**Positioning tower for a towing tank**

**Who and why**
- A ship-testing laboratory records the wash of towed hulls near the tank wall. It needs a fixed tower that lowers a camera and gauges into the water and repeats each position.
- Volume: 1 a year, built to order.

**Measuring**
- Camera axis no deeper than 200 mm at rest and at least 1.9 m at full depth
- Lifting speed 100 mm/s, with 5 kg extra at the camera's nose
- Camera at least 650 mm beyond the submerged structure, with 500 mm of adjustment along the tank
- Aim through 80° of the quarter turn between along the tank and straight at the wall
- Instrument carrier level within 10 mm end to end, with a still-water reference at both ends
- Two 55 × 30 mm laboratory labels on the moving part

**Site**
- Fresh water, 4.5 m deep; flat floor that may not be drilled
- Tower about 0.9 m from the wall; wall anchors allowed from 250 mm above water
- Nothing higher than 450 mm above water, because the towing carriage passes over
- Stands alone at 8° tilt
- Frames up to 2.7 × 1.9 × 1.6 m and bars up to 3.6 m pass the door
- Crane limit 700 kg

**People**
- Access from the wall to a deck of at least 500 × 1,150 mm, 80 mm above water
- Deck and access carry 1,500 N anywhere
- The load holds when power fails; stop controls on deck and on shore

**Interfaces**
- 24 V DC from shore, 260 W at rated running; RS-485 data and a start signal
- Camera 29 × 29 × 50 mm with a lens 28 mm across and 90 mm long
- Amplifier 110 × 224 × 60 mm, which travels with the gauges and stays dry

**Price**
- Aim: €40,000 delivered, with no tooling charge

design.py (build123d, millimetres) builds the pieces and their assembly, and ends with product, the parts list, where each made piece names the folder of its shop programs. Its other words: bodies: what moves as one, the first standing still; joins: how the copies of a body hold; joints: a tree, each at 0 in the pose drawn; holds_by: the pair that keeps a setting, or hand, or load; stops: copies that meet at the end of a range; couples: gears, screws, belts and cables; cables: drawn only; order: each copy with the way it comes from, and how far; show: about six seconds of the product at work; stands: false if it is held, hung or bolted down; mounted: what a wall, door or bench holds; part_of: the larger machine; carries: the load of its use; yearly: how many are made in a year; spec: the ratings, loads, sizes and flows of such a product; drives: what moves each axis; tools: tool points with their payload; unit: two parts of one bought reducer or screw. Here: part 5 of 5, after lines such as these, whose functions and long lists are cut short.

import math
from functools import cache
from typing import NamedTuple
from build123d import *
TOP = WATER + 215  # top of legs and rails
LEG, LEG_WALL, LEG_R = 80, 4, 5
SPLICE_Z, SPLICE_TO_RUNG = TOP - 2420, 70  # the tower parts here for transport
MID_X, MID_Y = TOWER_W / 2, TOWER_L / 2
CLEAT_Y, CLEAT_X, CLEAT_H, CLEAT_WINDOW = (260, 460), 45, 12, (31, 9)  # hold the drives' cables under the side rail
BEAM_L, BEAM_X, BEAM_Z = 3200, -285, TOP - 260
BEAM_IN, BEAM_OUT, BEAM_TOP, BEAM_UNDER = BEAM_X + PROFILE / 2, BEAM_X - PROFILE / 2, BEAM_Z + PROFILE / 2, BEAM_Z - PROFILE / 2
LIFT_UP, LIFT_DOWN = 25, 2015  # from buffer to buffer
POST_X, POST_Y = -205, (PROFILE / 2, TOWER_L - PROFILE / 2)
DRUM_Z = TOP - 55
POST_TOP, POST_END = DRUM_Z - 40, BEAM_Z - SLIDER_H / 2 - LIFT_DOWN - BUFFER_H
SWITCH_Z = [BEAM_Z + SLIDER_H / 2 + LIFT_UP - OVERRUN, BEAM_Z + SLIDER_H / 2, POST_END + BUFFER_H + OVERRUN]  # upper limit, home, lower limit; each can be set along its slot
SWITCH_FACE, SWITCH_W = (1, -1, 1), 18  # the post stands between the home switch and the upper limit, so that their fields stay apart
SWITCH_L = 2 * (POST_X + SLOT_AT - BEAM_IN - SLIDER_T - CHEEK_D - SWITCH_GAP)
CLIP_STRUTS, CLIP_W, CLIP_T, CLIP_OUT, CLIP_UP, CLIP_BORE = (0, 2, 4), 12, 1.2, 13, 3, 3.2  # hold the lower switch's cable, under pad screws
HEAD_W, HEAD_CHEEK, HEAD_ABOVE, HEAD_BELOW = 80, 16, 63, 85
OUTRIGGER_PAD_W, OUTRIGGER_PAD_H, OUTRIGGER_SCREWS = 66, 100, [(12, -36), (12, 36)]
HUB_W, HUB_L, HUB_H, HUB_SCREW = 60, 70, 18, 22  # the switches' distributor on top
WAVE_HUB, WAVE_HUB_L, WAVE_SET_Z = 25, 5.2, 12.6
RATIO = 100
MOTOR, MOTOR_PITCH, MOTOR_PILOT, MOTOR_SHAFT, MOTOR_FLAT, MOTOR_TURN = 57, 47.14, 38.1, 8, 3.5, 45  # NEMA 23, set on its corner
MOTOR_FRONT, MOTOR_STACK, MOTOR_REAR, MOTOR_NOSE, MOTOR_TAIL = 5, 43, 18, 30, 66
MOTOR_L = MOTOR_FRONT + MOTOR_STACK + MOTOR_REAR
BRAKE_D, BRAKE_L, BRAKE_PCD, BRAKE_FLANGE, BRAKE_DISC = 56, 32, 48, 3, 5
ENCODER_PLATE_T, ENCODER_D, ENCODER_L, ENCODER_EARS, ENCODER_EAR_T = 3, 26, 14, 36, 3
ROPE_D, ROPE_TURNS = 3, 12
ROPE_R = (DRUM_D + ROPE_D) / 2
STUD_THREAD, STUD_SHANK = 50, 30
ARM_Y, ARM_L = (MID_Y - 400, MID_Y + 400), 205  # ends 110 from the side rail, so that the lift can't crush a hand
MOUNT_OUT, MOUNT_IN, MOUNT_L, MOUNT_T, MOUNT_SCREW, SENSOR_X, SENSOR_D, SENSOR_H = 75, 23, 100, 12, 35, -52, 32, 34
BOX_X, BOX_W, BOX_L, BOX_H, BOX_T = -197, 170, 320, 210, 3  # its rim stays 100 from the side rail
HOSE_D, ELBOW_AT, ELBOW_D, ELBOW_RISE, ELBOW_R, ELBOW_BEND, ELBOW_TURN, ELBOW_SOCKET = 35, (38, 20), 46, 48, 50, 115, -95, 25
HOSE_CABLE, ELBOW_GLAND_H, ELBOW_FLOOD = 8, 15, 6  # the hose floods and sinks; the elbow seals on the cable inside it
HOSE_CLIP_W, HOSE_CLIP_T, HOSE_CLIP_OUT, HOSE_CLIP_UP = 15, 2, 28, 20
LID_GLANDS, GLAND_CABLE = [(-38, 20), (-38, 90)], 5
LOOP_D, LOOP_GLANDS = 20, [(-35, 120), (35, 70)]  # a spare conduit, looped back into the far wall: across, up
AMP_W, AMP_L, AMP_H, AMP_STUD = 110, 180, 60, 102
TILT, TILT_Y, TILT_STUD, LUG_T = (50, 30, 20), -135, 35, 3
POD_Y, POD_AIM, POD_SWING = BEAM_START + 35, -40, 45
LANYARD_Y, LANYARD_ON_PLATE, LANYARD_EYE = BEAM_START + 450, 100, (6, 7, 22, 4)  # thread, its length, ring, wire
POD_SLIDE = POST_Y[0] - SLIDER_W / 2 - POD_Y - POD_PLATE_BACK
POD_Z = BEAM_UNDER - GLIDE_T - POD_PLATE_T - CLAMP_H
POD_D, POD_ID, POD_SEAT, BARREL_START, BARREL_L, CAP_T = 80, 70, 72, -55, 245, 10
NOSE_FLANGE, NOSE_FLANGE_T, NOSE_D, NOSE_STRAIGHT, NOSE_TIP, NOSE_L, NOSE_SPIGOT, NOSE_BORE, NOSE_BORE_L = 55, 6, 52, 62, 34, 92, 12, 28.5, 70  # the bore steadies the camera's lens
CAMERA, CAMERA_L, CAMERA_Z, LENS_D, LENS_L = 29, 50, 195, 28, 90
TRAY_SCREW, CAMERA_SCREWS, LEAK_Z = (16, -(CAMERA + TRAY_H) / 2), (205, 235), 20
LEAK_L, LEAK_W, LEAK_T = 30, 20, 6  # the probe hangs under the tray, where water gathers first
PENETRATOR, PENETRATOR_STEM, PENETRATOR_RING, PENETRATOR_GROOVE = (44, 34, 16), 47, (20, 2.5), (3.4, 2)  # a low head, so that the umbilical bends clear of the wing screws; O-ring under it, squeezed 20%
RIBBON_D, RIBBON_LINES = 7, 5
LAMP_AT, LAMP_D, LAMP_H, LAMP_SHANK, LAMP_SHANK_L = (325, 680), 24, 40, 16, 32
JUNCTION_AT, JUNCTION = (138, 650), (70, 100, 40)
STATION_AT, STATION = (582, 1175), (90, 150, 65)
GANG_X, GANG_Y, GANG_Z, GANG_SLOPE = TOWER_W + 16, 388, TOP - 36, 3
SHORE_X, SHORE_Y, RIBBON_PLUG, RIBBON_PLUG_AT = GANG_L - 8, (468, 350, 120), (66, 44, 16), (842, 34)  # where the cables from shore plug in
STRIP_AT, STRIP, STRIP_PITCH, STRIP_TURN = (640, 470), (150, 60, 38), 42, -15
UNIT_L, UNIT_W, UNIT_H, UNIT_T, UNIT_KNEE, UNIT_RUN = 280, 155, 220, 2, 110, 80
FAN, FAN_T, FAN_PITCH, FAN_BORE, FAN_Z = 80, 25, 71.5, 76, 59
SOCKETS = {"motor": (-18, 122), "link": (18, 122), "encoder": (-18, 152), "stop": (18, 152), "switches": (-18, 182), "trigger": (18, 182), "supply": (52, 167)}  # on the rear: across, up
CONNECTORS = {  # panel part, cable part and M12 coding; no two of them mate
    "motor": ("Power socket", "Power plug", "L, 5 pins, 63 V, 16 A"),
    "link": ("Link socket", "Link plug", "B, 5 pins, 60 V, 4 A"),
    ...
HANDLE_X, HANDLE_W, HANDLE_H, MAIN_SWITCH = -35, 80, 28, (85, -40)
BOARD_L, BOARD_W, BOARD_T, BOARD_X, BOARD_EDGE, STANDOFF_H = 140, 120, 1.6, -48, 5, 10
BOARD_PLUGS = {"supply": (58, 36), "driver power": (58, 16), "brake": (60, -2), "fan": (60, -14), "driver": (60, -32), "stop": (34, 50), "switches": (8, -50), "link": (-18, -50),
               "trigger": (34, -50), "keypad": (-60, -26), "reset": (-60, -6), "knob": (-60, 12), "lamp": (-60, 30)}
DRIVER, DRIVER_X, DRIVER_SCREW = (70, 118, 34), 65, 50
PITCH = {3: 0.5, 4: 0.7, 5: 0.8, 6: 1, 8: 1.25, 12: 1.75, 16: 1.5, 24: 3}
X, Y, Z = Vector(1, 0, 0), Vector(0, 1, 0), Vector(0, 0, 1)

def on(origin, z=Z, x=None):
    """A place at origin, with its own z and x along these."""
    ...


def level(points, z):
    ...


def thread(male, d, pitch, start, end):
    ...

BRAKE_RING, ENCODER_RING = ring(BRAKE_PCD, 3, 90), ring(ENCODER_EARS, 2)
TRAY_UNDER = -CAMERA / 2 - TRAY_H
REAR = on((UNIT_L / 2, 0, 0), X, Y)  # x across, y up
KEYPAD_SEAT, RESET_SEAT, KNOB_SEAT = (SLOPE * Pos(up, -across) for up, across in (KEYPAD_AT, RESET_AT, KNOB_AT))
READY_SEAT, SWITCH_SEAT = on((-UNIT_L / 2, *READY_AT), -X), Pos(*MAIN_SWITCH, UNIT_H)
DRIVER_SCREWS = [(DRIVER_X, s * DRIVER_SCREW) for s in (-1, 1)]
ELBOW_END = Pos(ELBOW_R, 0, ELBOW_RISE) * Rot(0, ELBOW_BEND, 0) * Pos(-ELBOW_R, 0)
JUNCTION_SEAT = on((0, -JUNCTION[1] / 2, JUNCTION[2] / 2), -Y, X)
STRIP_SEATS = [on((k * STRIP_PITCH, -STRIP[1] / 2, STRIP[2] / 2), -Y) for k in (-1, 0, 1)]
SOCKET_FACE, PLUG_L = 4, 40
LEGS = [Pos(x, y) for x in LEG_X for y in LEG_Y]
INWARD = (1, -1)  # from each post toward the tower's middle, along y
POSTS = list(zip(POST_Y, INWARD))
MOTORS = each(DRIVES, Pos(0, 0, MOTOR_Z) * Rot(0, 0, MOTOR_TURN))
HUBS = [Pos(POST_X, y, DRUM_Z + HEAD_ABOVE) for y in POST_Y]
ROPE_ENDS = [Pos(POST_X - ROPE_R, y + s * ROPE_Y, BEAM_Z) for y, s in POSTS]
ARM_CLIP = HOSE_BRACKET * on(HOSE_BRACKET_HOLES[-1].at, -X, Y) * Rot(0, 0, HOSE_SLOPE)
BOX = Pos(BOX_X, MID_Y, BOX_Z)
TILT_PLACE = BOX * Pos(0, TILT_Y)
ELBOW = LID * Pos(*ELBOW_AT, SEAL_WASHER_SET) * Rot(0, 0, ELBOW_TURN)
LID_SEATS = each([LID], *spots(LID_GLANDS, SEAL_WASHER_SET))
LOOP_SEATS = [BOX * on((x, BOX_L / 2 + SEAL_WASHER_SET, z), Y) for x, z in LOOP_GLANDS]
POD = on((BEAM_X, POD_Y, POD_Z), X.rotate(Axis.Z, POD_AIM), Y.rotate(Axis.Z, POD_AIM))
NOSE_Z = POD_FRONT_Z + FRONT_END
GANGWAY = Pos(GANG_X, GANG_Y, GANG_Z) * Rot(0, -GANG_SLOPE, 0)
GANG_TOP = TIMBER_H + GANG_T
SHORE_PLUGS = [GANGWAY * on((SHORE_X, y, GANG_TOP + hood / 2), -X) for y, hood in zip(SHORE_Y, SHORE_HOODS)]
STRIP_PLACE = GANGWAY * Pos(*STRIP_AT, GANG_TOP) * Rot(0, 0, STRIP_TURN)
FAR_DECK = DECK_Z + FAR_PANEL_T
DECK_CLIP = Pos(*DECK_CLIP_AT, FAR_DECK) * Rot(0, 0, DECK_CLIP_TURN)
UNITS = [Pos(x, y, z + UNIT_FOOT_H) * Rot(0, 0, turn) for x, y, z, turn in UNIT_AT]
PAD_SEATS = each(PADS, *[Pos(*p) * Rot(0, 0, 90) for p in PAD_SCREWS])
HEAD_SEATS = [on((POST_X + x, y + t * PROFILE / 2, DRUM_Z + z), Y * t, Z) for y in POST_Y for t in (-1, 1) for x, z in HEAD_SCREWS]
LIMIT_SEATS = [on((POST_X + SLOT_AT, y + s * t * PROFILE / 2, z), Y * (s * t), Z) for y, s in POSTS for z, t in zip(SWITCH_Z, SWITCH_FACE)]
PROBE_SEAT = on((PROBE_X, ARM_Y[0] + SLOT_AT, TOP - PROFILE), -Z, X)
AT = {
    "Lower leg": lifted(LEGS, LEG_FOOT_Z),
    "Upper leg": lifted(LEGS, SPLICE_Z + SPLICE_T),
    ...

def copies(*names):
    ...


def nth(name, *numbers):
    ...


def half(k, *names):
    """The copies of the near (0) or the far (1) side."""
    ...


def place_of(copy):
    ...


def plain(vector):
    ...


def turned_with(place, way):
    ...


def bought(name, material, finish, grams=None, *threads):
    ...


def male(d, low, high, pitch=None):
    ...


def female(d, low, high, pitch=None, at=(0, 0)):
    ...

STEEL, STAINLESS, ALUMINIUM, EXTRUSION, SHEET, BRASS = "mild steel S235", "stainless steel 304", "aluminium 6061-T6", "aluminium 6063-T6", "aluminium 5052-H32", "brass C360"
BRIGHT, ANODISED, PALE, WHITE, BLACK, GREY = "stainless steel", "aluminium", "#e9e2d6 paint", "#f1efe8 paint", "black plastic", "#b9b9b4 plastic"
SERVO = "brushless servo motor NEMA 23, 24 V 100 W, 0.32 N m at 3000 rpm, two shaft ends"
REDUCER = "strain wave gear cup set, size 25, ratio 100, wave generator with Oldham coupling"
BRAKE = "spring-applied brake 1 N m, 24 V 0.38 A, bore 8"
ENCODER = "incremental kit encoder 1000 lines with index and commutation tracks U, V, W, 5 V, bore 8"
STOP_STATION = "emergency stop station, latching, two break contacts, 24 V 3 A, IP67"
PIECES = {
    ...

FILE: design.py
    "Shaft seal": bought("rotary shaft seal 25 x 40 x 7, type A, nbr", "rubber NBR", "black rubber", 11.8),
    "Cover seal": bought("rotary shaft seal 25 x 37 x 7, type A, nbr, stainless spring", "rubber NBR", "black rubber", 9.5),
    "Drum key": bought("parallel key DIN6885 A 6 x 6 x 32, stainless", "stainless steel 316", BRIGHT, 8.7),
    "Circular spline": bought(REDUCER, "alloy steel 42CrMo4", "steel", 210),
    "Flexspline": bought(REDUCER, "alloy steel 42CrMo4", "steel", 84),
    "Wave generator": bought(REDUCER, "alloy steel 42CrMo4", "steel", 126, thread(False, 4, PITCH[4], (MOTOR_SHAFT / 2, 0, WAVE_SET_Z), (WAVE_HUB / 2, 0, WAVE_SET_Z))),
    "Motor front": bought(SERVO, ALUMINIUM, ANODISED, 45),
    "Motor stator": bought(SERVO, "electrical steel M400-50A", "black paint", 600),
    "Motor rear": bought(SERVO, ALUMINIUM, ANODISED, 120, *[female(3, MOTOR_L - 7, MOTOR_L, at=p) for p in BRAKE_RING]),
    "Motor rotor": bought(SERVO, "steel C45", "steel", 240),
    "Brake body": bought(BRAKE, "steel C45", "brass", 330),
    "Brake disc": bought(BRAKE, "steel C45", "steel", 25),
    "Encoder case": bought(ENCODER, "PC", BLACK, 8),
    "Encoder disc": bought(ENCODER, ALUMINIUM, ANODISED, 2),
    "Rope coil": bought("wire rope 3 mm, 7 x 19, stainless, 3.4 m, with swaged ferrule", "stainless steel 316", BRIGHT, 120),
    "Rope stud": bought("swage stud M6 for 3 mm wire rope, stainless", "stainless steel 316", BRIGHT, 16, male(6, -STUD_THREAD, 0)),
    "Level probe": bought("water contact probe 8 x 130, stud M6, 24 V", STAINLESS, BRIGHT, 55, male(6, -7, 0)),
    "Depth sensor": bought("submersible pressure transmitter 0.5 bar, 24 V, 4 to 20 mA, stud M12", "stainless steel 316", BRIGHT, 150, male(12, -MOUNT_T, 0)),
    "Marker tip": bought("knurled screw M6 with sighting point, brass", BRASS, "brass", 38, male(6, -12, 0)),
    "Weld stud": bought("weld stud M5 x 12, stainless", STAINLESS, BRIGHT, 2, male(5, 1, 12)),
    "Amplifier": bought("measuring amplifier, eight channels, RS-485 with terminator, 24 V 6 W", ALUMINIUM, ANODISED, 950),
    "Tilt sensor": bought("inclination sensor, 24 V 0.5 W, PNP output that opens beyond 0.5 degrees", ALUMINIUM, ANODISED, 70),
    "Hose elbow": bought("conduit elbow M50 x 1.5 for 35 mm hose, with flood holes and an inner gland for 8 mm cable, IP68", "PA6", "#d9c9a8 plastic", 130, male(50, -12, 0)),
    "Lid gland": bought("cable gland M16 x 1.5, IP68", "PA6", GREY, 8, male(16, -10, 0)),
    "Junction gland": bought("cable gland M16 x 1.5 with sealing ring, IP68", "PA6", GREY, 8, male(16, -10, 0)),
    "Loop gland": bought("cable gland M32 x 1.5, IP68", "PA6", GREY, 28, male(32, -10, 0)),
    "Clamp liner": bought("rubber sleeve for 80 mm, 1.4 thick, 16 long, EPDM", "rubber EPDM", "black rubber", 6),
    "Penetrator": bought("potted penetrator M16 x 1.5 for a flat cable, 10 bar", "stainless steel 316", "#5a5a58 plastic", 150, male(16, -PENETRATOR_STEM, 16 - PENETRATOR_STEM)),
    "Window": bought("glass window 24 x 4", "glass", "clear", 4.5),
    "Camera": bought("industrial camera 29 x 29 with lens, 24 V 3 W", ALUMINIUM, "black paint", 190,
                     *[thread(False, 3, PITCH[3], (0, -CAMERA / 2, z - CAMERA_Z), (0, 6 - CAMERA / 2, z - CAMERA_Z)) for z in CAMERA_SCREWS]),
    "Leak probe": bought("leak probe 30 x 20, 24 V", "ABS", BLACK, 6, female(3, 0, 8)),
    "Deck lamp": bought("signal lamp 16 mm, LED, 24 V, yellow", "PC", "#d8c020 plastic", 25, male(LAMP_SHANK, -LAMP_SHANK_L, 0)),
    "Hose junction": bought("junction box 100 x 70 x 40 with terminals and 1 A fuse, IP67", "PC", "#3a3632 plastic", 180,
                            thread(False, 16, PITCH[16], plain(JUNCTION_SEAT.position), plain(JUNCTION_SEAT.position + Y * 12))),
    "Stop station": bought(STOP_STATION, "PC", "#ecebe4 plastic", 380),
    "Stop button": bought(STOP_STATION, "PC", "#5a1712 plastic", 30),
    "Distributor": bought("distribution box 24 V 25 A, three M12 T power outlets fused 12 A, IP67", "PC", "#d9d6cc plastic", 320, *[thread(False, 12, 1, plain(s.position), plain(s.position + Y * 9)) for s in STRIP_SEATS]),
    "Supply plug": bought("circular cable plug M12 T, 4 pins, straight, 63 V, 12 A", BRASS, BLACK, 23, male(12, -8, 0, 1)),
    "Shore plug": bought("square cable plug 26, 2 pins, supply inlet from shore, 24 V, 25 A", BRASS, GREY, 45),
    "Shore data plug": bought("square cable plug 20, 5 pins, data and trigger, 30 V, 2 A", BRASS, GREY, 23),
    "Shore stop plug": bought("square cable plug 17, 4 pins, stop line, 30 V, 2 A", BRASS, GREY, 18),
    "Umbilical plug": bought("flat cable plug, 25 pins, supply inlet from shore and data, 24 V, 3 A", BRASS, GREY, 60),
    **{name: bought(f"circular cable plug M12 {coding}, straight", BRASS, GREY, 23, male(12, -8, 0, 1)) for _, name, coding in CONNECTORS.values()},
    **{name: bought(f"circular connector M12 {coding}, panel socket M16 x 1.5, front mount", BRASS, "nickel", 21, male(16, -15, 0), female(12, SOCKET_FACE - 9, SOCKET_FACE, 1))
       for name, _, coding in CONNECTORS.values()},
    "Unit foot": bought("rubber foot 20 x 10 with steel washer", "rubber NR", "black rubber", 3),
    "Standoff": bought("hexagon standoff M3 x 10, brass", BRASS, "nickel", 1.8, female(3, 0, STANDOFF_H)),
    "Servo driver": bought("potted servo driver for brushless motors, 24 V, 10 A, 20 A peak, logic supply, ready contact, IP67", ALUMINIUM, "black paint", 300, *[female(4, 0, 8, at=(0, y)) for _, y in DRIVER_SCREWS]),
    "Fan": bought("axial fan 80 x 80 x 25, 24 V 2 W, 64 m3/h", "PBT-GF30", BLACK, 74),
    "Handle": bought("bow handle 80, M4", ALUMINIUM, "black paint", 26, *[female(4, 0, 10, at=(0, s * HANDLE_W / 2)) for s in (-1, 1)]),
    "Keypad": bought("self-adhesive keypad, 3 x 5 keys, 5 V I2C", "PET", "#b8b2a2 plastic", 12),
    "Main switch": bought("rotary main switch 22 mm, takes a padlock at off, 24 V 16 A", "PA6", BLACK, 60, male(22, -14, 0, 1)),
    "Reset button": bought("push button 12 mm, two make contacts, 24 V 1 A", "PA6", BLACK, 5, male(12, -12, 0, 0.75)),
    "Jog knob": bought("rotary encoder with knob, 12 mm bush, 5 V", "PA6", BLACK, 14, male(12, -12, 0, 0.75)),
    "Ready lamp": bought("pilot lamp 12 mm, yellow LED, 24 V", "PC", "#d8b820 plastic", 6, male(12, -12, 0, 0.75)),
}

NAMES = list(AT)
SIDES = ("near", "far")


def from_to(first, last):
    return copies(*NAMES[NAMES.index(first):NAMES.index(last) + 1])


BODIES = {
    "frame": copies("Lower leg"),
    "carriage": from_to("Beam", "Stop screw"),
    "pod slide": from_to("Slot bar", "Pinch screw"),
    "pod": from_to("Swivel pin", "Camera screw"),
    **{f"{side} drum": half(k, "Drum shaft", "Bearing inner ring", "Bearing spacer", "Flexspline", "Flexspline screw", "Drum spacer", "Drum key", "Drum", "End washer", "End screw", "Rope coil")
       for k, side in enumerate(SIDES)},
    **{f"{side} rotor": half(k, "Motor rotor", "Wave generator", "Wave set screw", "Brake disc", "Encoder disc") for k, side in enumerate(SIDES)},
}


def legs_of(copy, reach):
    """The legs that a tube or plate of the tower meets."""
    at = place_of(copy).position
    legs = copies("Upper leg" if at.Z >= SPLICE_Z else "Lower leg")
    return [c for c, p in zip(legs, LEGS) if abs(p.position.X - at.X) <= reach[0] and abs(p.position.Y - at.Y) <= reach[1]]


def pairs(kind, first, second):
    return [[a, b, kind] for a, b in zip(first, second)]


# Screws in the drives, on the carriage and at the splice are set with medium threadlocker.
JOINS = [
    *[[c, leg, "weld"] for c in copies("End rail", "End diagonal", "End rung", "Strut", "Outrigger") for leg in legs_of(c, (MID_X, LEG))],
    *[[c, leg, "weld"] for c in copies("Side rail", "Side diagonal", "Side rung") for leg in legs_of(c, (LEG, MID_Y))],
    *[[c, leg, "weld"] for c in copies("Splice plate") for leg in legs_of(c, (LEG, LEG))],
    *pairs("weld", copies("Lower leg", "Foot plate"), 4 * copies("Sole")),
    *pairs("weld", copies("Side diagonal")[::2], copies("Side diagonal")[1::2]),
    *pairs("weld", copies("Strut pad", "Outrigger pad"), copies("Strut", "Outrigger")),
    *pairs("weld", copies("Box wall", "Box side", "Weld stud"), 6 * copies("Box floor")),
    *pairs("weld", copies("Box wall", "Box side", "Box side"), copies("Box rim", "Box rim", "Box wall")),
    *pairs("press", copies("Shaft seal", "Cover seal", "Stop pin"), copies("Gear housing", "Bearing cover", "Clamp top")),
    *pairs("press", copies("Encoder disc"), copies("Motor rotor")),
    *pairs("press", copies("Guide shoe", "Float shoe"), nth("Slider cheek", 1, 2, 1, 1, 2, 2, 3, 3, 4, 4)),
    *pairs("glue", copies("Window", "Keypad"), copies("Pod nose", "Unit hood")),
    *pairs("linked", copies("Rope coil"), copies("Drum")),
    *pairs("clamp", copies("Pod band"), 3 * copies("Pod barrel")),  # rubber rings, held by their own stretch
    *pairs("clamp", 2 * copies("Clamp cap") + copies("Clamp liner"), copies("Clamp liner") + 2 * copies("Pod barrel")),
    *pairs("rests", copies("Deck strap"), nth("Side rail", 1, 1, 2, 2) + copies("End rail")),
    *pairs("rests", copies("Shore plug", "Shore data plug", "Shore stop plug"), 3 * copies("Gangway board")),
    *pairs("rests", copies("Gangway hook"), nth("Side rail", 2, 2)),
    *pairs("rests", copies("Unit foot"), 4 * copies("Near panel") + 4 * copies("Far panel")),
]


def bring(some, way, travel):
    """One step: the copies come from that side."""
    return [{"put": some, "from": plain(way), "travel": travel}]


def fit(some, travel, way=Z):
    """Steps that bring each copy from the side that way points to in its own coordinates."""
    ways = {}
    for c in some:
        ways.setdefault(tuple(plain(turned_with(place_of(c), way))), []).append(c)
    return [step for side, alike in ways.items() for step in bring(alike, side, travel)]


def aside(name, first, steps, way, travel):
    """A group that is built on its first piece, and then brought in as one."""
    return [{"group": name, "steps": [{"put": first}, *steps]}, *bring(["@" + name], way, travel)]


def section_steps(upper):
    """One long face is welded flat, then the cross members, then the other face."""
    legs = copies("Upper leg" if upper else "Lower leg")

    def own(*names):
        return [c for c in copies(*names) if (place_of(c).position.Z >= SPLICE_Z) == upper]

    left, right = ([c for c in own("Side rail", "Side rung") if (place_of(c).position.X > MID_X) == k] for k in (False, True))
    cross = own("Side diagonal")
    return (bring(left + cross[:1], Y, 50) + bring(cross[1:2], X, 100) + bring(legs[1:2], Y, 50) + bring(own("End rail", "End rung", "End diagonal"), X, 50) + bring(legs[2:], X, 50)
            + bring(right + cross[2:3], X, 100) + bring(cross[3:], X, 100) + bring(own("Splice plate"), -Z if upper else Z, 30))


HEAD_NUTS = copies("Post nut")[len(PAD_SEATS):len(PAD_SEATS + HEAD_SEATS)]  # go in after the carriage


def post_steps(k):
    post = half(k, "Guide post")
    nuts = [c for c in copies("Post nut") if (place_of(c).position.Y > MID_Y) == k and c not in HEAD_NUTS]
    return (aside(f"{SIDES[k]} post", post, bring(nuts, Z, POST_TOP - POST_END) + bring(half(k, "Post foot"), -Z, 30) + fit(half(k, "Post foot screw"), 30)
                  + fit(copies("Buffer")[k:k + 1], 20) + fit(half(k, "Limit switch", "Post anode"), 20) + fit(half(k, "Limit screw", "Post anode screw"), 40), -X, 100)
            + bring(half(k, "Pad shim"), -X, 60) + fit(half(k, "Cable clip"), 15) + fit(half(k, "Pad screw"), 20))


def drive_steps(k):
    out, side = -Y * INWARD[k], SIDES[k]

    def outer(travel, *names):
        return [step for name in names for step in bring(half(k, name), out, travel)]

    def inner(travel, *names):
        return [step for name in names for step in bring(half(k, name), -out, travel)]

    bearings = [list(pair) for pair in zip(half(k, "Bearing outer ring"), half(k, "Bearing inner ring"))]
    motor = (inner(40, "Motor O-ring", "Motor flange") + outer(80, "Motor screw") + inner(20, "Flange O-ring") + inner(40, "Wave generator") + fit(half(k, "Wave set screw"), 15)
             + bring(half(k, "Brake body", "Brake disc"), out, 70) + outer(50, "Encoder plate", "Brake screw") + bring(half(k, "Encoder case", "Encoder disc"), out, 40) + outer(20, "Encoder screw"))
    drive = (bring(bearings[0], out, 30) + outer(20, "Gear neck") + aside(f"{side} gear housing", half(k, "Gear housing"), outer(70, "Shaft seal"), out, 20)
             + outer(140, "Neck seal", "Neck screw") + outer(280, "Drum shaft") + inner(140, "Bearing spacer") + bring(bearings[1], -out, 80) + inner(70, "Drum spacer")
             + aside(f"{side} bearing cover", half(k, "Bearing cover"), inner(15, "Cover seal"), -out, 80) + inner(20, "Cover screw")
             + outer(60, "Flexspline", "Flexspline screw", "Circular spline", "Spline screw")
             + aside(f"{side} motor", half(k, "Motor front", "Motor stator", "Motor rear", "Motor rotor"), motor, out, 40) + outer(30, "Flange screw")
             + inner(20, "Slack switch") + fit(half(k, "Drum key"), 15) + inner(70, "Drum") + inner(30, "End washer", "End screw")
             + fit(copies("Buffer")[2 + k:3 + k], 20) + fit(half(k, "Switch hub"), 20) + fit(half(k, "Hub screw"), 25))
    upper_nut, lower_nut = half(k, "Stud nut")
    rope = [{"put": half(k, "Rope coil"), "in_place": "wound"}, {"group": f"{side} rope end", "steps": [{"put": half(k, "Rope stud")}, *bring([upper_nut], -Z, 60)]},
            {"put": [f"@{side} rope end"], "path": [[0, 0, 65], [-150, 0, 0]]}, *fit([lower_nut], 30)]
    return (aside(f"{side} drive", half(k, "Head block"), drive, Z, 100) + bring(half(k, "Head shim"), -X, HEAD_W) + bring(half(k, "Outrigger shim"), Z, OUTRIGGER_PAD_H + 20)
            + fit(half(k, "Head screw"), 25) + fit(half(k, "Outrigger screw"), 110) + fit(half(k, "Outrigger nut"), 20) + rope)


def in_turn(travel, *names):
    return [step for name in names for step in fit(copies(name), travel)]


def box_steps():
    lid = fit(copies("Elbow seal", "Lid gland seal"), 10) + fit(copies("Hose elbow", "Lid gland"), 30) + fit(copies("Elbow nut", "Lid gland nut"), 20)
    box = (bring(copies("Box wall", "Weld stud"), Z, 20) + bring(copies("Box side"), X, 20) + in_turn(20, "Box rim", "Loop gland seal", "Loop gland", "Loop gland nut") + in_turn(BOX_H + 30, "Amplifier", "Tilt sensor")
           + in_turn(20, "Amplifier nut", "Tilt sensor nut", "Box gasket") + aside("lid", copies("Box lid"), lid, Z, 30) + in_turn(25, "Lid screw"))
    return aside("instrument box", copies("Box floor"), box, Z, 30) + in_turn(20, "Box screw")


def carriage_steps():
    cheeks = []
    for k, cheek in enumerate(copies("Slider cheek")):
        cheeks += aside(f"cheek {k + 1}", [cheek], fit([shoe for shoe, holder, _ in JOINS if holder == cheek], 15), X, 20)
    arms = []
    for k, side in enumerate(SIDES):
        nuts = [c for c in copies("Probe nut", "Arm nut") if (place_of(c).position.Y > MID_Y) == k]
        under = in_turn(20, "Level probe") + bring(copies("Hose bracket"), -Z, 20) + in_turn(25, "Hose bracket screw", "Arm clip", "Arm clip screw", "Arm clip nut") if k == 0 else []
        fittings = [step for name in ("Arm plate", "Arm plate screw", "Upright", "Arm screw") for step in fit(half(k, name), 30)]
        arms += aside(f"{side} arm", half(k, "Arm"), bring(nuts, X, ARM_L) + under + fittings, -X, 20)
    hooks = [step for k, side in enumerate(SIDES) for step in aside(f"{side} hook", half(k, "Gauge hook"), bring(half(k, "Hook nut"), -X, 20), X, 20)]
    return (bring(copies("Beam nut"), Y, BEAM_L) + in_turn(25, "Slider plate", "Slider screw") + bring(copies("Saddle"), Z, 20) + in_turn(20, "Saddle screw") + cheeks + in_turn(40, "Cheek screw")
            + in_turn(40, "Beam anode", "Beam anode screw", "Beam eye") + in_turn(60, "Corner block") + in_turn(70, "Block screw") + arms
            + in_turn(25, "Upright screw", "Brace screw", "Trim weight", "Weight screw", "Sensor mount", "Mount screw", "Depth sensor")
            + bring(copies("Marker foot"), X, 20) + in_turn(60, "Marker screw") + in_turn(20, "Marker post", "Marker tip") + hooks
            + bring(copies("Counterweight"), -Z, 20) + in_turn(30, "Counterweight screw") + in_turn(30, "Box bearer", "Bearer screw") + box_steps())


def pod_steps():
    ahead, up = turned_with(POD, Z), Z
    rings = copies("Pod O-ring")
    swivel = (bring(copies("Stop pin"), up, 25) + bring(copies("Pod plate"), up, 20) + bring(copies("Swivel pin"), up, 25) + in_turn(25, "Swivel screw")
              + in_turn(55, "Pinch screw", "Pod eye", "Pod plate screw", "Screw retainer", "Pod glide", "Pod tongue", "Tongue screw") + bring(copies("Slot bar"), up, 20))
    insert = (bring(rings[:2], ahead, 30) + in_turn(50, "Penetrator O-ring", "Penetrator", "Penetrator nut") + bring(copies("Pod tray"), ahead, 20) + in_turn(15, "Tray screw")
              + bring(copies("Camera"), up, 20) + bring(copies("Leak probe"), -up, 20) + in_turn(15, "Camera screw"))
    nose = bring(copies("Window"), ahead, 15) + bring(copies("Nose O-ring"), -ahead, 20)
    front = bring(rings[2:], -ahead, 30) + aside("nose", copies("Pod nose"), nose, ahead, 30) + bring(copies("Nose ring"), ahead, 120)
    pod = (bring(copies("Clamp liner"), -ahead, 90) + bring(copies("Pod band"), ahead, 60) + aside("pod insert", copies("Pod rear cap"), insert, -ahead, 420)
           + aside("pod front", copies("Pod front"), front, ahead, 200) + in_turn(15, "Pod lock screw"))
    clamp = aside("pod", copies("Pod barrel"), pod, -up, 120) + bring(copies("Clamp cap"), -up, 60) + in_turn(30, "Clock screw", "Clamp screw")
    return aside("pod slide", copies("Clamp top"), swivel + clamp, -Y, 200) + bring(copies("Stop nut"), -Y, 150) + in_turn(40, "Stop screw")


def deck_steps():
    bearers, straps = copies("Deck bearer"), copies("Deck strap")
    deck = (bring(copies("Deck batten"), X, 20) + bring(bearers[1:], X, 20) + bring(copies("Near panel", "Far panel"), Z, 20) + in_turn(50, "Deck screw")
            + fit(straps, 80, -X) + in_turn(35, "Strap screw", "Deck lamp", "Deck lamp nut") + in_turn(90, "Deck clip", "Deck clip screw", "Deck clip nut"))
    bearers = copies("Gangway bearer")
    gangway = (bring(copies("Gangway batten"), Y, 20) + bring(bearers[1:], Y, 20) + in_turn(50, "Gangway board", "Gangway screw") + fit(copies("Gangway hook"), 80, -X.rotate(Axis.Y, -GANG_SLOPE))
               + fit(copies("Wall bracket"), 80, X.rotate(Axis.Y, -GANG_SLOPE)) + in_turn(35, "Bracket screw") + in_turn(60, "Gangway eye", "Horn cleat", "Horn screw"))
    return (aside("deck", copies("Deck bearer")[:1], deck, Z, 220) + in_turn(25, "Keeper screw") + aside("gangway", bearers[:1], gangway, Z, 80)
            + in_turn(60, "Wall anchor") + in_turn(30, "Hose junction", "Junction gland", "Distributor", "Umbilical plug") + bring(copies("Shore plug", "Shore data plug", "Shore stop plug"), Z, 30)
            + bring(copies("Stop station", "Stop button"), Z, 30) + in_turn(90, "Well screw") + in_turn(20, "Supply plug"))


def unit_steps(k):
    def each_of(travel, *names):
        return [step for name in names for step in fit(half(k, name), travel)]

    bars, sides, hood_screws = half(k, "Unit bar"), half(k, "Unit side"), half(k, "Hood screw")
    sockets, plugs, _ = zip(*CONNECTORS.values())
    hood = (each_of(20, *sockets, "Socket nut", "Fan", "Fan grille") + each_of(40, "Fan screw") + each_of(20, "Fan nut", "Handle", "Handle screw", "Keypad") + each_of(50, "Main switch", "Main switch nut")
            + each_of(25, "Reset button", "Jog knob", "Ready lamp", "Panel nut") + fit(bars[2:3], 160, Y) + fit(hood_screws[4:], 15))
    unit = (fit(bars[:2], 20) + fit(half(k, "Unit foot"), 20, -Z) + each_of(20, "Unit foot screw", "Standoff", "Standoff screw", "Axis board", "Board screw", "Servo driver", "Driver screw")
            + aside(f"{SIDES[k]} hood", half(k, "Unit hood"), hood, Z, 60) + fit(hood_screws[:4], 15) + fit(sides[:1], 20) + fit(bars[3:], 160, Y) + fit(sides[1:], 20, -Z) + each_of(15, "Side screw"))
    return aside(f"{SIDES[k]} unit", half(k, "Unit floor"), unit, Z, 50) + each_of(60, *plugs)


ORDER = [
    {"put": nth("Lower leg", 1)}, *section_steps(False), *bring(copies("Sole"), -Z, 30), *bring(copies("Foot plate"), -Z, 30),
    *[step for foot, nut in zip(copies("Levelling foot"), copies("Foot nut")) for step in aside(foot.lower().replace("-", " "), [foot], bring([nut], Z, 100), -Z, 80)],
    *aside("upper section", nth("Upper leg", 1), section_steps(True) + bring(copies("Strut", "Outrigger"), -X, 30) + in_turn(30, "Strut pad") + bring(copies("Outrigger pad"), -X, 30), Z, 50),
    *in_turn(42, "Splice bolt"), *in_turn(25, "Splice nut", "Cable cleat", "Cleat screw"),
    *post_steps(0), *post_steps(1), *bring(copies("Bottom tie"), -Z, 40), *in_turn(15, "Tie screw"),
    *aside("carriage", copies("Beam"), carriage_steps(), Z, 300), *bring(HEAD_NUTS, Z, 50),
    *drive_steps(0), *drive_steps(1), *pod_steps(), *deck_steps(), *unit_steps(0), *unit_steps(1),
]

# ---------------------------------------------------------------- cables

def leaving(place, by=0):
    return (place * Pos(0, 0, by)).position, turned_with(place, Z)


def entering(place, by=0):
    return (place * Pos(0, 0, by)).position, turned_with(place, -Z)


def via(place, *points):
    return [(place * Pos(Vector(p))).position for p in points]


def aloft(*points):
    """Points whose heights count from the top of the tower."""
    return via(Pos(0, 0, TOP), *points)


def on_deck(*points):
    return [Vector(x, y, FAR_DECK + 4) for x, y in points]


def on_gangway(*points):
    return via(GANGWAY, *level(points, GANG_TOP + 4))


def heading(before, after):
    """Between two stretches; where one of them lies flat, as on a board, so does the cable."""
    way, flatter = before + after, min(before.Z, after.Z, key=abs)
    return (Vector(way.X, way.Y, flatter * math.hypot(way.X, way.Y)) if abs(flatter) < 0.06 else way).normalized()


def cable(d, finish, *runs):
    """Runs smoothly through its points. A name among them says which body holds those that follow; a pair is a point with its direction."""
    stations, body = [], "frame"
    for item in runs:
        if isinstance(item, str):
            body = item
        else:
            stations.append((body, *item) if isinstance(item, tuple) else (body, item, None))
    points = [p for _, p, _ in stations]
    chords = [(b - a).normalized() for a, b in zip(points, points[1:])]
    ways = [heading(a, b) for a, b in zip(chords[:1] + chords, chords + chords[-1:])]
    return {"d": d, "finish": finish, "through": [[body, [round(v, 1) for v in p], plain(free if way is None else way)] for (body, p, way), free in zip(stations, ways)]}


def plug(k, name):
    """Where a cable enters the plug on the near (0) or far (1) unit."""
    return entering(UNITS[k] * REAR * Pos(*SOCKETS[name]), SOCKET_FACE + PLUG_L)


def back(end):
    return end[0], -end[1]


WHITE_CABLE, GREY_CABLE, BLACK_CABLE = "#ecebe6 plastic", "#77756f plastic", "black rubber"

def drive_cables(k):
    """Motor with brake, encoder and switches of one side."""
    y, s = POSTS[k]

    def post(*points):
        """From the post's axis: x, toward the tower's middle, height."""
        return aloft(*[(POST_X + u, y + s * v, h) for u, v, h in points])

    def flank(reach, z, up):
        """On the side of the motor that faces the tower."""
        way = Vector(1, 0, up).normalized()
        return (MOTORS[k] * Pos(0, 0, z)).position + way * reach, way

    def port(u, v):
        return entering(HUBS[k] * Pos(17 * u, 17 * v * s), HUB_H)

    def under_rail(x):
        """Straight through both cleats."""
        return [(p, Y * s) for p in aloft(*[(x, MID_Y - s * (MID_Y - along), -85) for along in (CLEAT_Y[0] - 10, CLEAT_Y[1] + 10)])]

    clips = sorted(((place * Pos(CLIP_OUT, 0, CLIP_UP)).position for place in AT["Cable clip"][k * len(CLIP_STRUTS):(k + 1) * len(CLIP_STRUTS)]), key=lambda p: p.Z)
    motor = flank(MOTOR / 2, MOTOR_L - MOTOR_REAR / 2, 1)
    deck = (
        [[*aloft((30, 600, -85), (45, 715, -88), (105, 738, -106)), *on_deck((170, 718), (276, 652), (396, 622)), *aloft((436, 560, -85), (436, 500, -20))],
         [*aloft((20, 600, -85), (35, 722, -88), (100, 748, -106)), *on_deck((170, 728), (276, 661), (396, 631)), *aloft((452, 590, -85), (440, 520, 5))],
         [*aloft((10, 600, -85), (10, 740, -86), (-12, 790, -60), (-10, 770, -8), (20, 752, 5), (70, 746, 5), (105, 748, -35), (135, 748, -98)), *on_deck((180, 734), (278, 669), (400, 639)),
          *aloft((470, 610, -80), (445, 530, 30))]],
        [[*aloft((45, 1020, -88), (105, 985, -106)), *on_deck((165, 968), (240, 945), (330, 950)), *aloft((395, 965, -85), (412, 1000, -15))],
         [*aloft((35, 1012, -88), (100, 975, -106)), *on_deck((163, 957), (240, 934), (335, 938)), *aloft((405, 945, -85), (416, 985, 10))],
         [*aloft((150, 1600, 14), (187, 1515, 6), (245, 1420, -55)), *on_deck((315, 1350), (335, 1150), (350, 1000)), *aloft((385, 940, -60), (408, 985, 55))]])[k]
    to_rail = post((60, 20, 48), (130, 40, 10), (175, 75, -70), (205, 130, -88)) + under_rail(10) if k == 0 else post((70, 0, 50), (170, -15, 25), (260, -35, 15))
    switches = [(leaving(place, SWITCH_W / 2)[0] + X * (SWITCH_L / 2), X) for place in LIMIT_SEATS[3 * k:3 * k + 3]]
    return [
        cable(7, WHITE_CABLE, motor, *post((70, -215, -40), (125, -130, -95), (175, -20, -110), (185, 60, -110), (220, 125, -92)), *under_rail(30), *deck[0], plug(k, "motor")),
        cable(3, BLACK_CABLE, flank(BRAKE_D / 2, MOTOR_L + BRAKE_L / 2, 1), *post((36, -254, -19), (34, -240, -21)), (motor[0] + Y * (-6 * s), -motor[1])),
        cable(5, WHITE_CABLE, flank(ENCODER_D / 2, MOTOR_L + BRAKE_L + ENCODER_PLATE_T + 9, -1), *post((55, -275, -105), (115, -180, -150), (170, -30, -160), (182, 60, -135), (212, 128, -96)),
              *under_rail(20), *deck[1], plug(k, "encoder")),
        cable(6, WHITE_CABLE, leaving(HUBS[k] * on((HUB_W / 2, 0, 6), X)), *to_rail, *deck[2], plug(k, "switches")),
        cable(3, BLACK_CABLE, switches[0], *post((50, 42, -142), (62, 44, -60), (58, 40, 20), (35, 26, 48)), port(1, 1)),
        cable(3, BLACK_CABLE, switches[1], *post((50, -40, -160), (60, -38, -60), (58, -35, 20), (35, -24, 48)), port(1, -1)),
        cable(3, BLACK_CABLE, switches[2], *post((46, 46, SWITCH_Z[2] - TOP + 16), (38, 45, SWITCH_Z[2] - TOP + 100)), (clips[0] - Z * 10, Z), (clips[-1] + Z * 10, Z),
              *post((66, 44, -190), (74, 44, -60), (66, 30, 32), (14, -5, 64)), port(-1, -1)),
        cable(3, BLACK_CABLE, (AT["Slack switch"][k].position + Vector(-5.5, s * 5, 0), -X), *post((-54, 46, -85), (-52, 34, -10), (-36, 22, 44)), port(-1, 1)),
    ]


def unit_wires(k):
    """Inside a unit: sockets, panel, board, driver and fan."""
    unit = UNITS[k]

    def board(name):
        return entering(unit * Pos(BOARD_X + BOARD_PLUGS[name][0], BOARD_PLUGS[name][1]), UNIT_T + STANDOFF_H + BOARD_T)

    def socket(name, y=0):
        return entering(unit * REAR * Pos(*SOCKETS[name]) * Pos(y, 0), -15)

    def driver(x, y):
        return entering(unit * Pos(DRIVER_X + x, y), UNIT_T + DRIVER[2])

    def wire(d, colour, start, *points, end):
        return cable(d, f"{colour} plastic", start, *via(unit, *points), end)

    def switch(y):
        return entering(unit * SWITCH_SEAT * Pos(0, y), -45)

    return [
        wire(2.6, "red", socket("supply", -3), (95, 35, 150), (85, -12, 142), end=back(switch(5))),
        wire(2.6, "red", switch(-5), (70, -35, 125), (20, 20, 70), end=board("supply")),
        wire(2.6, "blue", socket("supply", 3), (60, 52, 130), (16, 42, 60), end=(board("supply")[0] + turned_with(unit, Y) * 5, -Z)),
        wire(5, "grey", back(board("driver power")), (18, 26, 62), (34, 42, 62), end=driver(-25, 50)),
        wire(4, "grey", back(board("driver")), (18, -38, 58), (34, -46, 58), end=driver(-25, -50)),
        wire(5, "black", socket("motor", -3), (92, -35, 100), end=driver(20, -50)),
        wire(3, "black", socket("motor", 4), (60, -10, 108), (18, -3, 60), end=board("brake")),
        wire(4, "grey", socket("encoder"), (70, -34, 118), end=driver(0, -50)),
        wire(4, "grey", socket("switches"), (70, -12, 168), (-20, -42, 90), end=board("switches")),
        wire(4, "grey", socket("link"), (30, 0, 115), (-50, -40, 75), end=board("link")),
        wire(4, "grey", socket("trigger"), (60, 8, 160), (0, -40, 85), end=board("trigger")),
        wire(3, "yellow", socket("stop"), (60, 30, 135), (-5, 48, 70), end=board("stop")),
        wire(2.5, "black", leaving(unit * on((UNIT_L / 2 - UNIT_T - FAN_T, -FAN / 2 + 2, FAN_Z + 22), -X)), (55, -26, 74), (18, -16, 48), end=board("fan")),
        wire(4, "grey", entering(unit * KEYPAD_SEAT), (-76, -4, 130), (-100, -22, 65), end=board("keypad")),
        wire(3, "grey", entering(unit * RESET_SEAT, -18), (-62, -40, 135), (-96, -12, 65), end=board("reset")),
        wire(3, "grey", entering(unit * KNOB_SEAT, -18), (-86, -36, 108), (-104, 4, 60), end=board("knob")),
        wire(3, "grey", entering(unit * READY_SEAT, -18), (-106, -25, 68), (-106, 18, 52), end=board("lamp")),
    ]


# Flat umbilical: x, y, height, and the heading of its width. Its sag under water gives the whole stroke with the pod anywhere on its slide
RIBBON = {"pod": [(-342, -738, -245, 80)], "carriage": [(-300, -752, -178, 90), (-160, -765, -135, 100), (81, -640, -160, 115), (367, -497, -205, 115), (531, -436, -240, 120), (900, -160, -535, 135)],
          "frame": [(1570, 560, -1190, 150), (1660, 585, -1155, 175), (1665, 535, -920, 200), (1590, 330, -215, 200), (1647, 340, 30, 190), (1653, 366, 84, 180)]}


def ribbon_line(off):
    start = leaving(AT["Penetrator"][0] * on((-off, PENETRATOR[1] / 2, PENETRATOR[2] / 2), Y))
    runs = [item for body, rows in RIBBON.items() for item in (body, *[p + X.rotate(Axis.Z, row[3]) * off for row in rows for p in aloft(row[:3])])]
    return cable(RIBBON_D, "#e6ddd0 plastic", "pod", start, *runs, entering(AT["Umbilical plug"][0] * on((-off, -RIBBON_PLUG[1] / 2, RIBBON_PLUG[2] / 2), -Y)))


HOSE_MOUTH = ELBOW * ELBOW_END
ARM_GRIP, DECK_GRIP = (clip * on((HOSE_CLIP_OUT, 0, HOSE_CLIP_UP), -Y) for clip in (ARM_CLIP, DECK_CLIP))
JUNCTION_PLACE, STATION_PLACE = Pos(*JUNCTION_AT, FAR_DECK + JUNCTION[2] / 2), Pos(*STATION_AT, FAR_DECK + 12)
OUTLETS = [leaving(place, PLUG_L) for place in AT["Supply plug"]]
INLETS_FROM_SHORE = [leaving(place, PLUG_L) for place in SHORE_PLUGS]
POD_ENTRY = leaving(POD, BARREL_START - CAP_T + PENETRATOR_STEM)


def amplifier(x, y):
    return entering(BOX * Pos(x, y), AMP_H)


def eye(name, way, by=0):
    return leaving(AT[name][0], LANYARD_EYE[2] / 2)[0] + way * by, way


def junction(side, y, z):
    return entering(JUNCTION_PLACE * on((side * JUNCTION[0] / 2, y, z), X * side))


def station(x, side):
    return entering(STATION_PLACE * on((x, side * STATION[1] / 2, 0), Y * side))


# Its three fused outlets feed the two units and the hose junction.
# In each unit: supply socket, main switch, board (10 A fuse), and from the board
#   24 V stopped rail, through the power relay: servo driver (4.2 A rated, 8.4 A peak, 1.5 mm2), which feeds the motor over the motor cable
#   24 V steady rail (0.8 A, 1.5 A fuse): fan (0.08 A), ready lamp, the driver's logic, the upper, home, lower and slack rope switches over hub and switch cable to four inputs,
#     and through the brake relay the brake (0.38 A) on two more cores of the motor cable, so that a generating motor can't hold it open
#   5 V rail (0.2 A): controller, keypad, jog knob, reset button, step and direction to the driver; the driver feeds and reads the encoder over the encoder cable
#     (eight cores: 5 V, ground, A, B, index, and U, V, W, by which the motor has its torque before the brake opens)
# Stop: the deck station's two break contacts, in line with those of a like station that comes loose for the shore, feed one guard relay in each unit. It also drops for a limit, a slack rope, a driver's fault or a lost permit,
# which the tilt sensor gives to the far unit (ropes within 12 mm) and the shore to the near one; the reset button, held down, bridges limits, slack and permit to back off.
# Power and brake relays of both units hang on both guard relays, over the link cable: when either drops, both drivers lose power and enable, and both brakes close.
# Lowering gives back 20 W at most, less than brakes, fans and boards draw from the supply.
# Data: one RS-485 line, terminated at its two ends, runs from the shore's computer with the trigger to the near unit, over the link cable to the far unit, and on through junction and hose to the amplifier.
# Hose junction (24 V, 0.5 A, 1 A fuse): deck lamp, and through the hose the tilt sensor and the amplifier, which reads depth sensor and level probe. Camera and leak probe hang on the flat umbilical from shore.
CABLES = [
    *[cable(ROPE_D, BRIGHT, f"{side} drum", entering(end, DRUM_Z - BEAM_Z), "frame", entering(end, DRUM_Z - BEAM_Z - ROPE_R), "carriage", entering(end, STUD_THREAD / 2 + STUD_SHANK)) for side, end in zip(SIDES, ROPE_ENDS)],
    *drive_cables(0), *drive_cables(1), *unit_wires(0), *unit_wires(1),
    *[ribbon_line((k - (RIBBON_LINES - 1) / 2) * RIBBON_D) for k in range(RIBBON_LINES)],
    cable(4, GREY_CABLE, "pod", POD_ENTRY, *via(POD, (0, 2, 10), (0, 6, 80)), leaving(POD, CAMERA_Z)),
    cable(2, GREY_CABLE, "pod", (POD_ENTRY[0] - Z * 4, POD_ENTRY[1]), *via(POD, (9, -7, 0), (21, -19, 13)), entering(POD * on((LEAK_W / 2, TRAY_UNDER - 2, LEAK_Z), X))),
    # The hose is an open sleeve of PVC on a steel spiral, 0.7 kg/m; flooded, it hangs with 3 N/m between its two clips
    cable(HOSE_D, "#e4dccd plastic", "carriage", leaving(HOSE_MOUTH), leaving(HOSE_MOUTH, ELBOW_SOCKET), *aloft((-175, 600, 40)), leaving(ARM_GRIP, -40), leaving(ARM_GRIP, 20), *aloft((-180, 275, -205), (-172, 215, -380)),
          "frame", *aloft((-190, 185, -1320), (-108, 235, -1450), (-25, 290, -1320), (-25, 280, -340), (-8, 290, -205), (28, 370, -122), (85, 455, -98)), leaving(DECK_GRIP, -15), leaving(DECK_GRIP, 20)),
    cable(HOSE_CABLE, GREY_CABLE, "carriage", entering(HOSE_MOUTH), *via(ELBOW, (ELBOW_R * 0.5, 0, ELBOW_RISE + ELBOW_R * 0.87)), entering(ELBOW, ELBOW_RISE), entering(ELBOW, -20), amplifier(*ELBOW_AT)),
    cable(HOSE_CABLE, GREY_CABLE, leaving(DECK_GRIP, 20), entering(AT["Junction gland"][0], 22), entering(AT["Junction gland"][0], -12)),
    cable(4, GREY_CABLE, "carriage", leaving(TILT_PLACE, TILT[2]), *via(BOX, (0, TILT_Y + 5, AMP_H + 10), (0, TILT_Y + 30, AMP_H + 30)), amplifier(0, 10 - AMP_L / 2)),
    # Lanyard of polyester: catches the pod with its slide when it comes off the beam's end
    cable(3, BLACK_CABLE, "pod slide", eye("Pod eye", -Z), eye("Pod eye", -Z, 8), "carriage", *aloft((-235, LANYARD_Y - 150, -480)), eye("Beam eye", Z, -8), eye("Beam eye", Z)),
    cable(LOOP_D, "#c9c8c0 plastic", "carriage", leaving(LOOP_SEATS[1], 5), leaving(LOOP_SEATS[1], 31), *aloft((-167, 1090, -134), (-233, 1241, -120), (-321, 1275, -118), (-403, 1217, -116), (-426, 1132, -114), (-388, 1045, -108),
                                                                                   (-302, 1075, -92)), entering(LOOP_SEATS[0], 31), entering(LOOP_SEATS[0], 5)),
    cable(GLAND_CABLE, BLACK_CABLE, "carriage", leaving(AT["Depth sensor"][0], SENSOR_H), *aloft((-333, 805, -120), (-312, 812, 20), (-269, 818, 78)), entering(LID_SEATS[0], 22), entering(LID_SEATS[0], -12), amplifier(*LID_GLANDS[0])),
    cable(GLAND_CABLE, BLACK_CABLE, "carriage", leaving(PROBE_SEAT * on((0, -6.5, 5), -Y, X)), *aloft((-125, 450, -66), (-125, 560, -20), (-132, 640, 32), (-202, 720, 28), (-205, 850, 40), (-217, 880, 70)),
          entering(LID_SEATS[1], 22), entering(LID_SEATS[1], -12), amplifier(LID_GLANDS[1][0], AMP_L / 2 - 10)),
    cable(9, GREY_CABLE, INLETS_FROM_SHORE[0], entering(STRIP_PLACE * on((STRIP[0] / 2, 0, 10), X))),
    cable(7, WHITE_CABLE, OUTLETS[0], *on_gangway((535, 400), (490, 500), (400, 580), (258, 625), (70, 712), (-5, 735)), *aloft((705, 1150, 12), (610, 1060, 0), (535, 990, 45)), plug(1, "supply")),
    cable(7, WHITE_CABLE, OUTLETS[1], *on_gangway((570, 350), (480, 335), (323, 311), (157, 285), (10, 258)), *aloft((725, 618, 25), (620, 560, 15), (470, 505, 45)), plug(0, "supply")),
    cable(6, GREY_CABLE, OUTLETS[2], *via(GANGWAY, (610, 335, GANG_TOP + 12), (520, 370, GANG_TOP + 11)), *on_gangway((390, 429), (315, 506), (240, 590), (49, 650), (-5, 660)),
          *aloft((750, 1045, 9), (703, 1025, -10), (670, 970, -95)), *on_deck((590, 880), (400, 790), (270, 730), (215, 645)), junction(1, -10, -12)),
    cable(5, GREY_CABLE, back(junction(1, 25, -12)), *on_deck((215, 690), (280, 800), (400, 875)), *aloft((445, 920, -60), (449, 980, 55)), plug(1, "trigger")),
    cable(5, "#dcc98e plastic", INLETS_FROM_SHORE[1], *on_gangway((770, 295), (565, 203), (359, 117), (217, 124), (122, 100), (55, 48), (-5, 44)), *aloft((740, 442, 10), (670, 470, 0), (540, 540, 30), (445, 505, 62)), plug(0, "trigger")),
    cable(6, BLACK_CABLE, INLETS_FROM_SHORE[2], *on_gangway((740, 55), (623, 60), (465, 167), (295, 263), (55, 370), (-5, 415)), *aloft((745, 865, 8), (706, 905, -6), (685, 1000, -95)), *on_deck((665, 1150), (660, 1280), (625, 1300)), station(25, 1)),
    cable(6, BLACK_CABLE, back(plug(1, "link")), *aloft((470, 1015, -5), (492, 985, -85)), *on_deck((495, 900), (497, 790), (505, 690)), *aloft((470, 590, -60), (425, 510, -2)), plug(0, "link")),
    cable(5, BLACK_CABLE, back(station(-30, -1)), *aloft((540, 1040, -95), (505, 985, -30), (465, 1000, 30)), plug(1, "stop")),
    cable(5, BLACK_CABLE, back(station(30, -1)), *on_deck((610, 1020), (560, 820), (420, 700)), *aloft((400, 620, -65), (410, 510, 25)), plug(0, "stop")),
    cable(4, BLACK_CABLE, entering(AT["Deck lamp"][0], -LAMP_SHANK_L), *aloft((295, 678, -184), (240, 672, -192), (110, 660, -192), (78, 654, -170), (76, 650, -120)), junction(-1, 0, -4)),
]

DRUM_TORQUE = 0.32 * RATIO * 0.7  # N m, at 70% through the reducer
ROPE_PULL = round(DRUM_TORQUE / ROPE_R * 1000)  # N, each drive; the near rope takes 350 with the payload in air, the far one keeps 63 under water
POD_TIP = plain((POD * Pos(0, 0, NOSE_Z + NOSE_L)).position)

product = {
    "name": "Positioning tower for a towing tank",
    "yearly": 1,
    "part_of": "towing tank",
    "pieces": PIECES,
    "bodies": BODIES,
    "joins": JOINS,
    "joints": [
        {"name": "lift", "type": "slide", "on": "frame", "moves": "carriage", "at": [POST_X, POST_Y[0], BEAM_Z], "axis": [0, 0, 1], "range": [-LIFT_DOWN, LIFT_UP]},
        *[{"name": f"{side} {part}", "type": "hinge", "on": "frame", "moves": f"{side} {part}", "at": [POST_X, y, DRUM_Z], "axis": [0, 1, 0]} for part in ("drum", "rotor") for side, y in zip(SIDES, POST_Y)],
        {"name": "pod slide", "type": "slide", "on": "carriage", "moves": "pod slide", "at": [BEAM_X, POD_Y, BEAM_UNDER], "axis": [0, 1, 0], "range": [0, POD_SLIDE], "holds_by": ["Slot bar-1", "Beam-1"]},
        {"name": "pod aim", "type": "hinge", "on": "pod slide", "moves": "pod", "at": [BEAM_X, POD_Y, POD_Z], "axis": [0, 0, 1], "range": [-POD_SWING, POD_SWING], "holds_by": ["Pod plate-1", "Swivel pin-1"]},
    ],
    "stops": [
        {"joint": "lift", "at": -LIFT_DOWN, "between": ["Slider cheek-2", "Buffer-1"]},
        {"joint": "lift", "at": LIFT_UP, "between": ["Slider cheek-2", "Buffer-3"]},
        {"joint": "pod slide", "at": 0, "between": ["Slot bar-1", "Stop nut-1"]},
        {"joint": "pod slide", "at": POD_SLIDE, "between": ["Pod plate-1", "Slider plate-1"]},
        *[{"joint": "pod aim", "at": s * POD_SWING, "between": ["Stop pin-1", "Pod plate-1"]} for s in (-1, 1)],
    ],
    "couples": [
        *[{"follows": f"{side} drum", "drive": "lift", "ratio": math.degrees(1 / ROPE_R), "cable": True} for side in SIDES],
        *[{"follows": f"{side} rotor", "drive": f"{side} drum", "ratio": -RATIO, "unit": True, "between": [f"Wave generator-{k + 1}", f"Flexspline-{k + 1}"]} for k, side in enumerate(SIDES)],
    ],
    "drives": [{"joint": "lift", "by": half(k, "Motor stator", "Motor rotor"), "rated": ROPE_PULL, "peak": 2 * ROPE_PULL, "speed": 100, "brake": True} for k in (0, 1)],
    "tools": [{"on": "Pod nose-1", "at": POD_TIP, "payload_kg": 5}],
    "cables": CABLES,
    "order": ORDER,
    "show": [
        {"move": {"pod slide": 300, "pod aim": 40}, "seconds": 1},
        {"move": {"lift": -2000}, "seconds": 2.5},
        {"move": {"lift": 0}, "seconds": 2},
        {"move": {"pod slide": 0, "pod aim": 0}, "seconds": 1},
    ],
    "carries": [{"on": ["Gangway board-1"], "newtons": 1500}, {"on": ["Far panel-1"], "newtons": 1500}],
    # The tower stands by itself on its feet, which only rest on the tank's floor; only the gangway's brackets are bolted, to the wall
    "stands": False,
    "mounted": copies("Wall bracket"),
    "spec": {"grams": 600000, "volts": 24, "watts": 260},
}
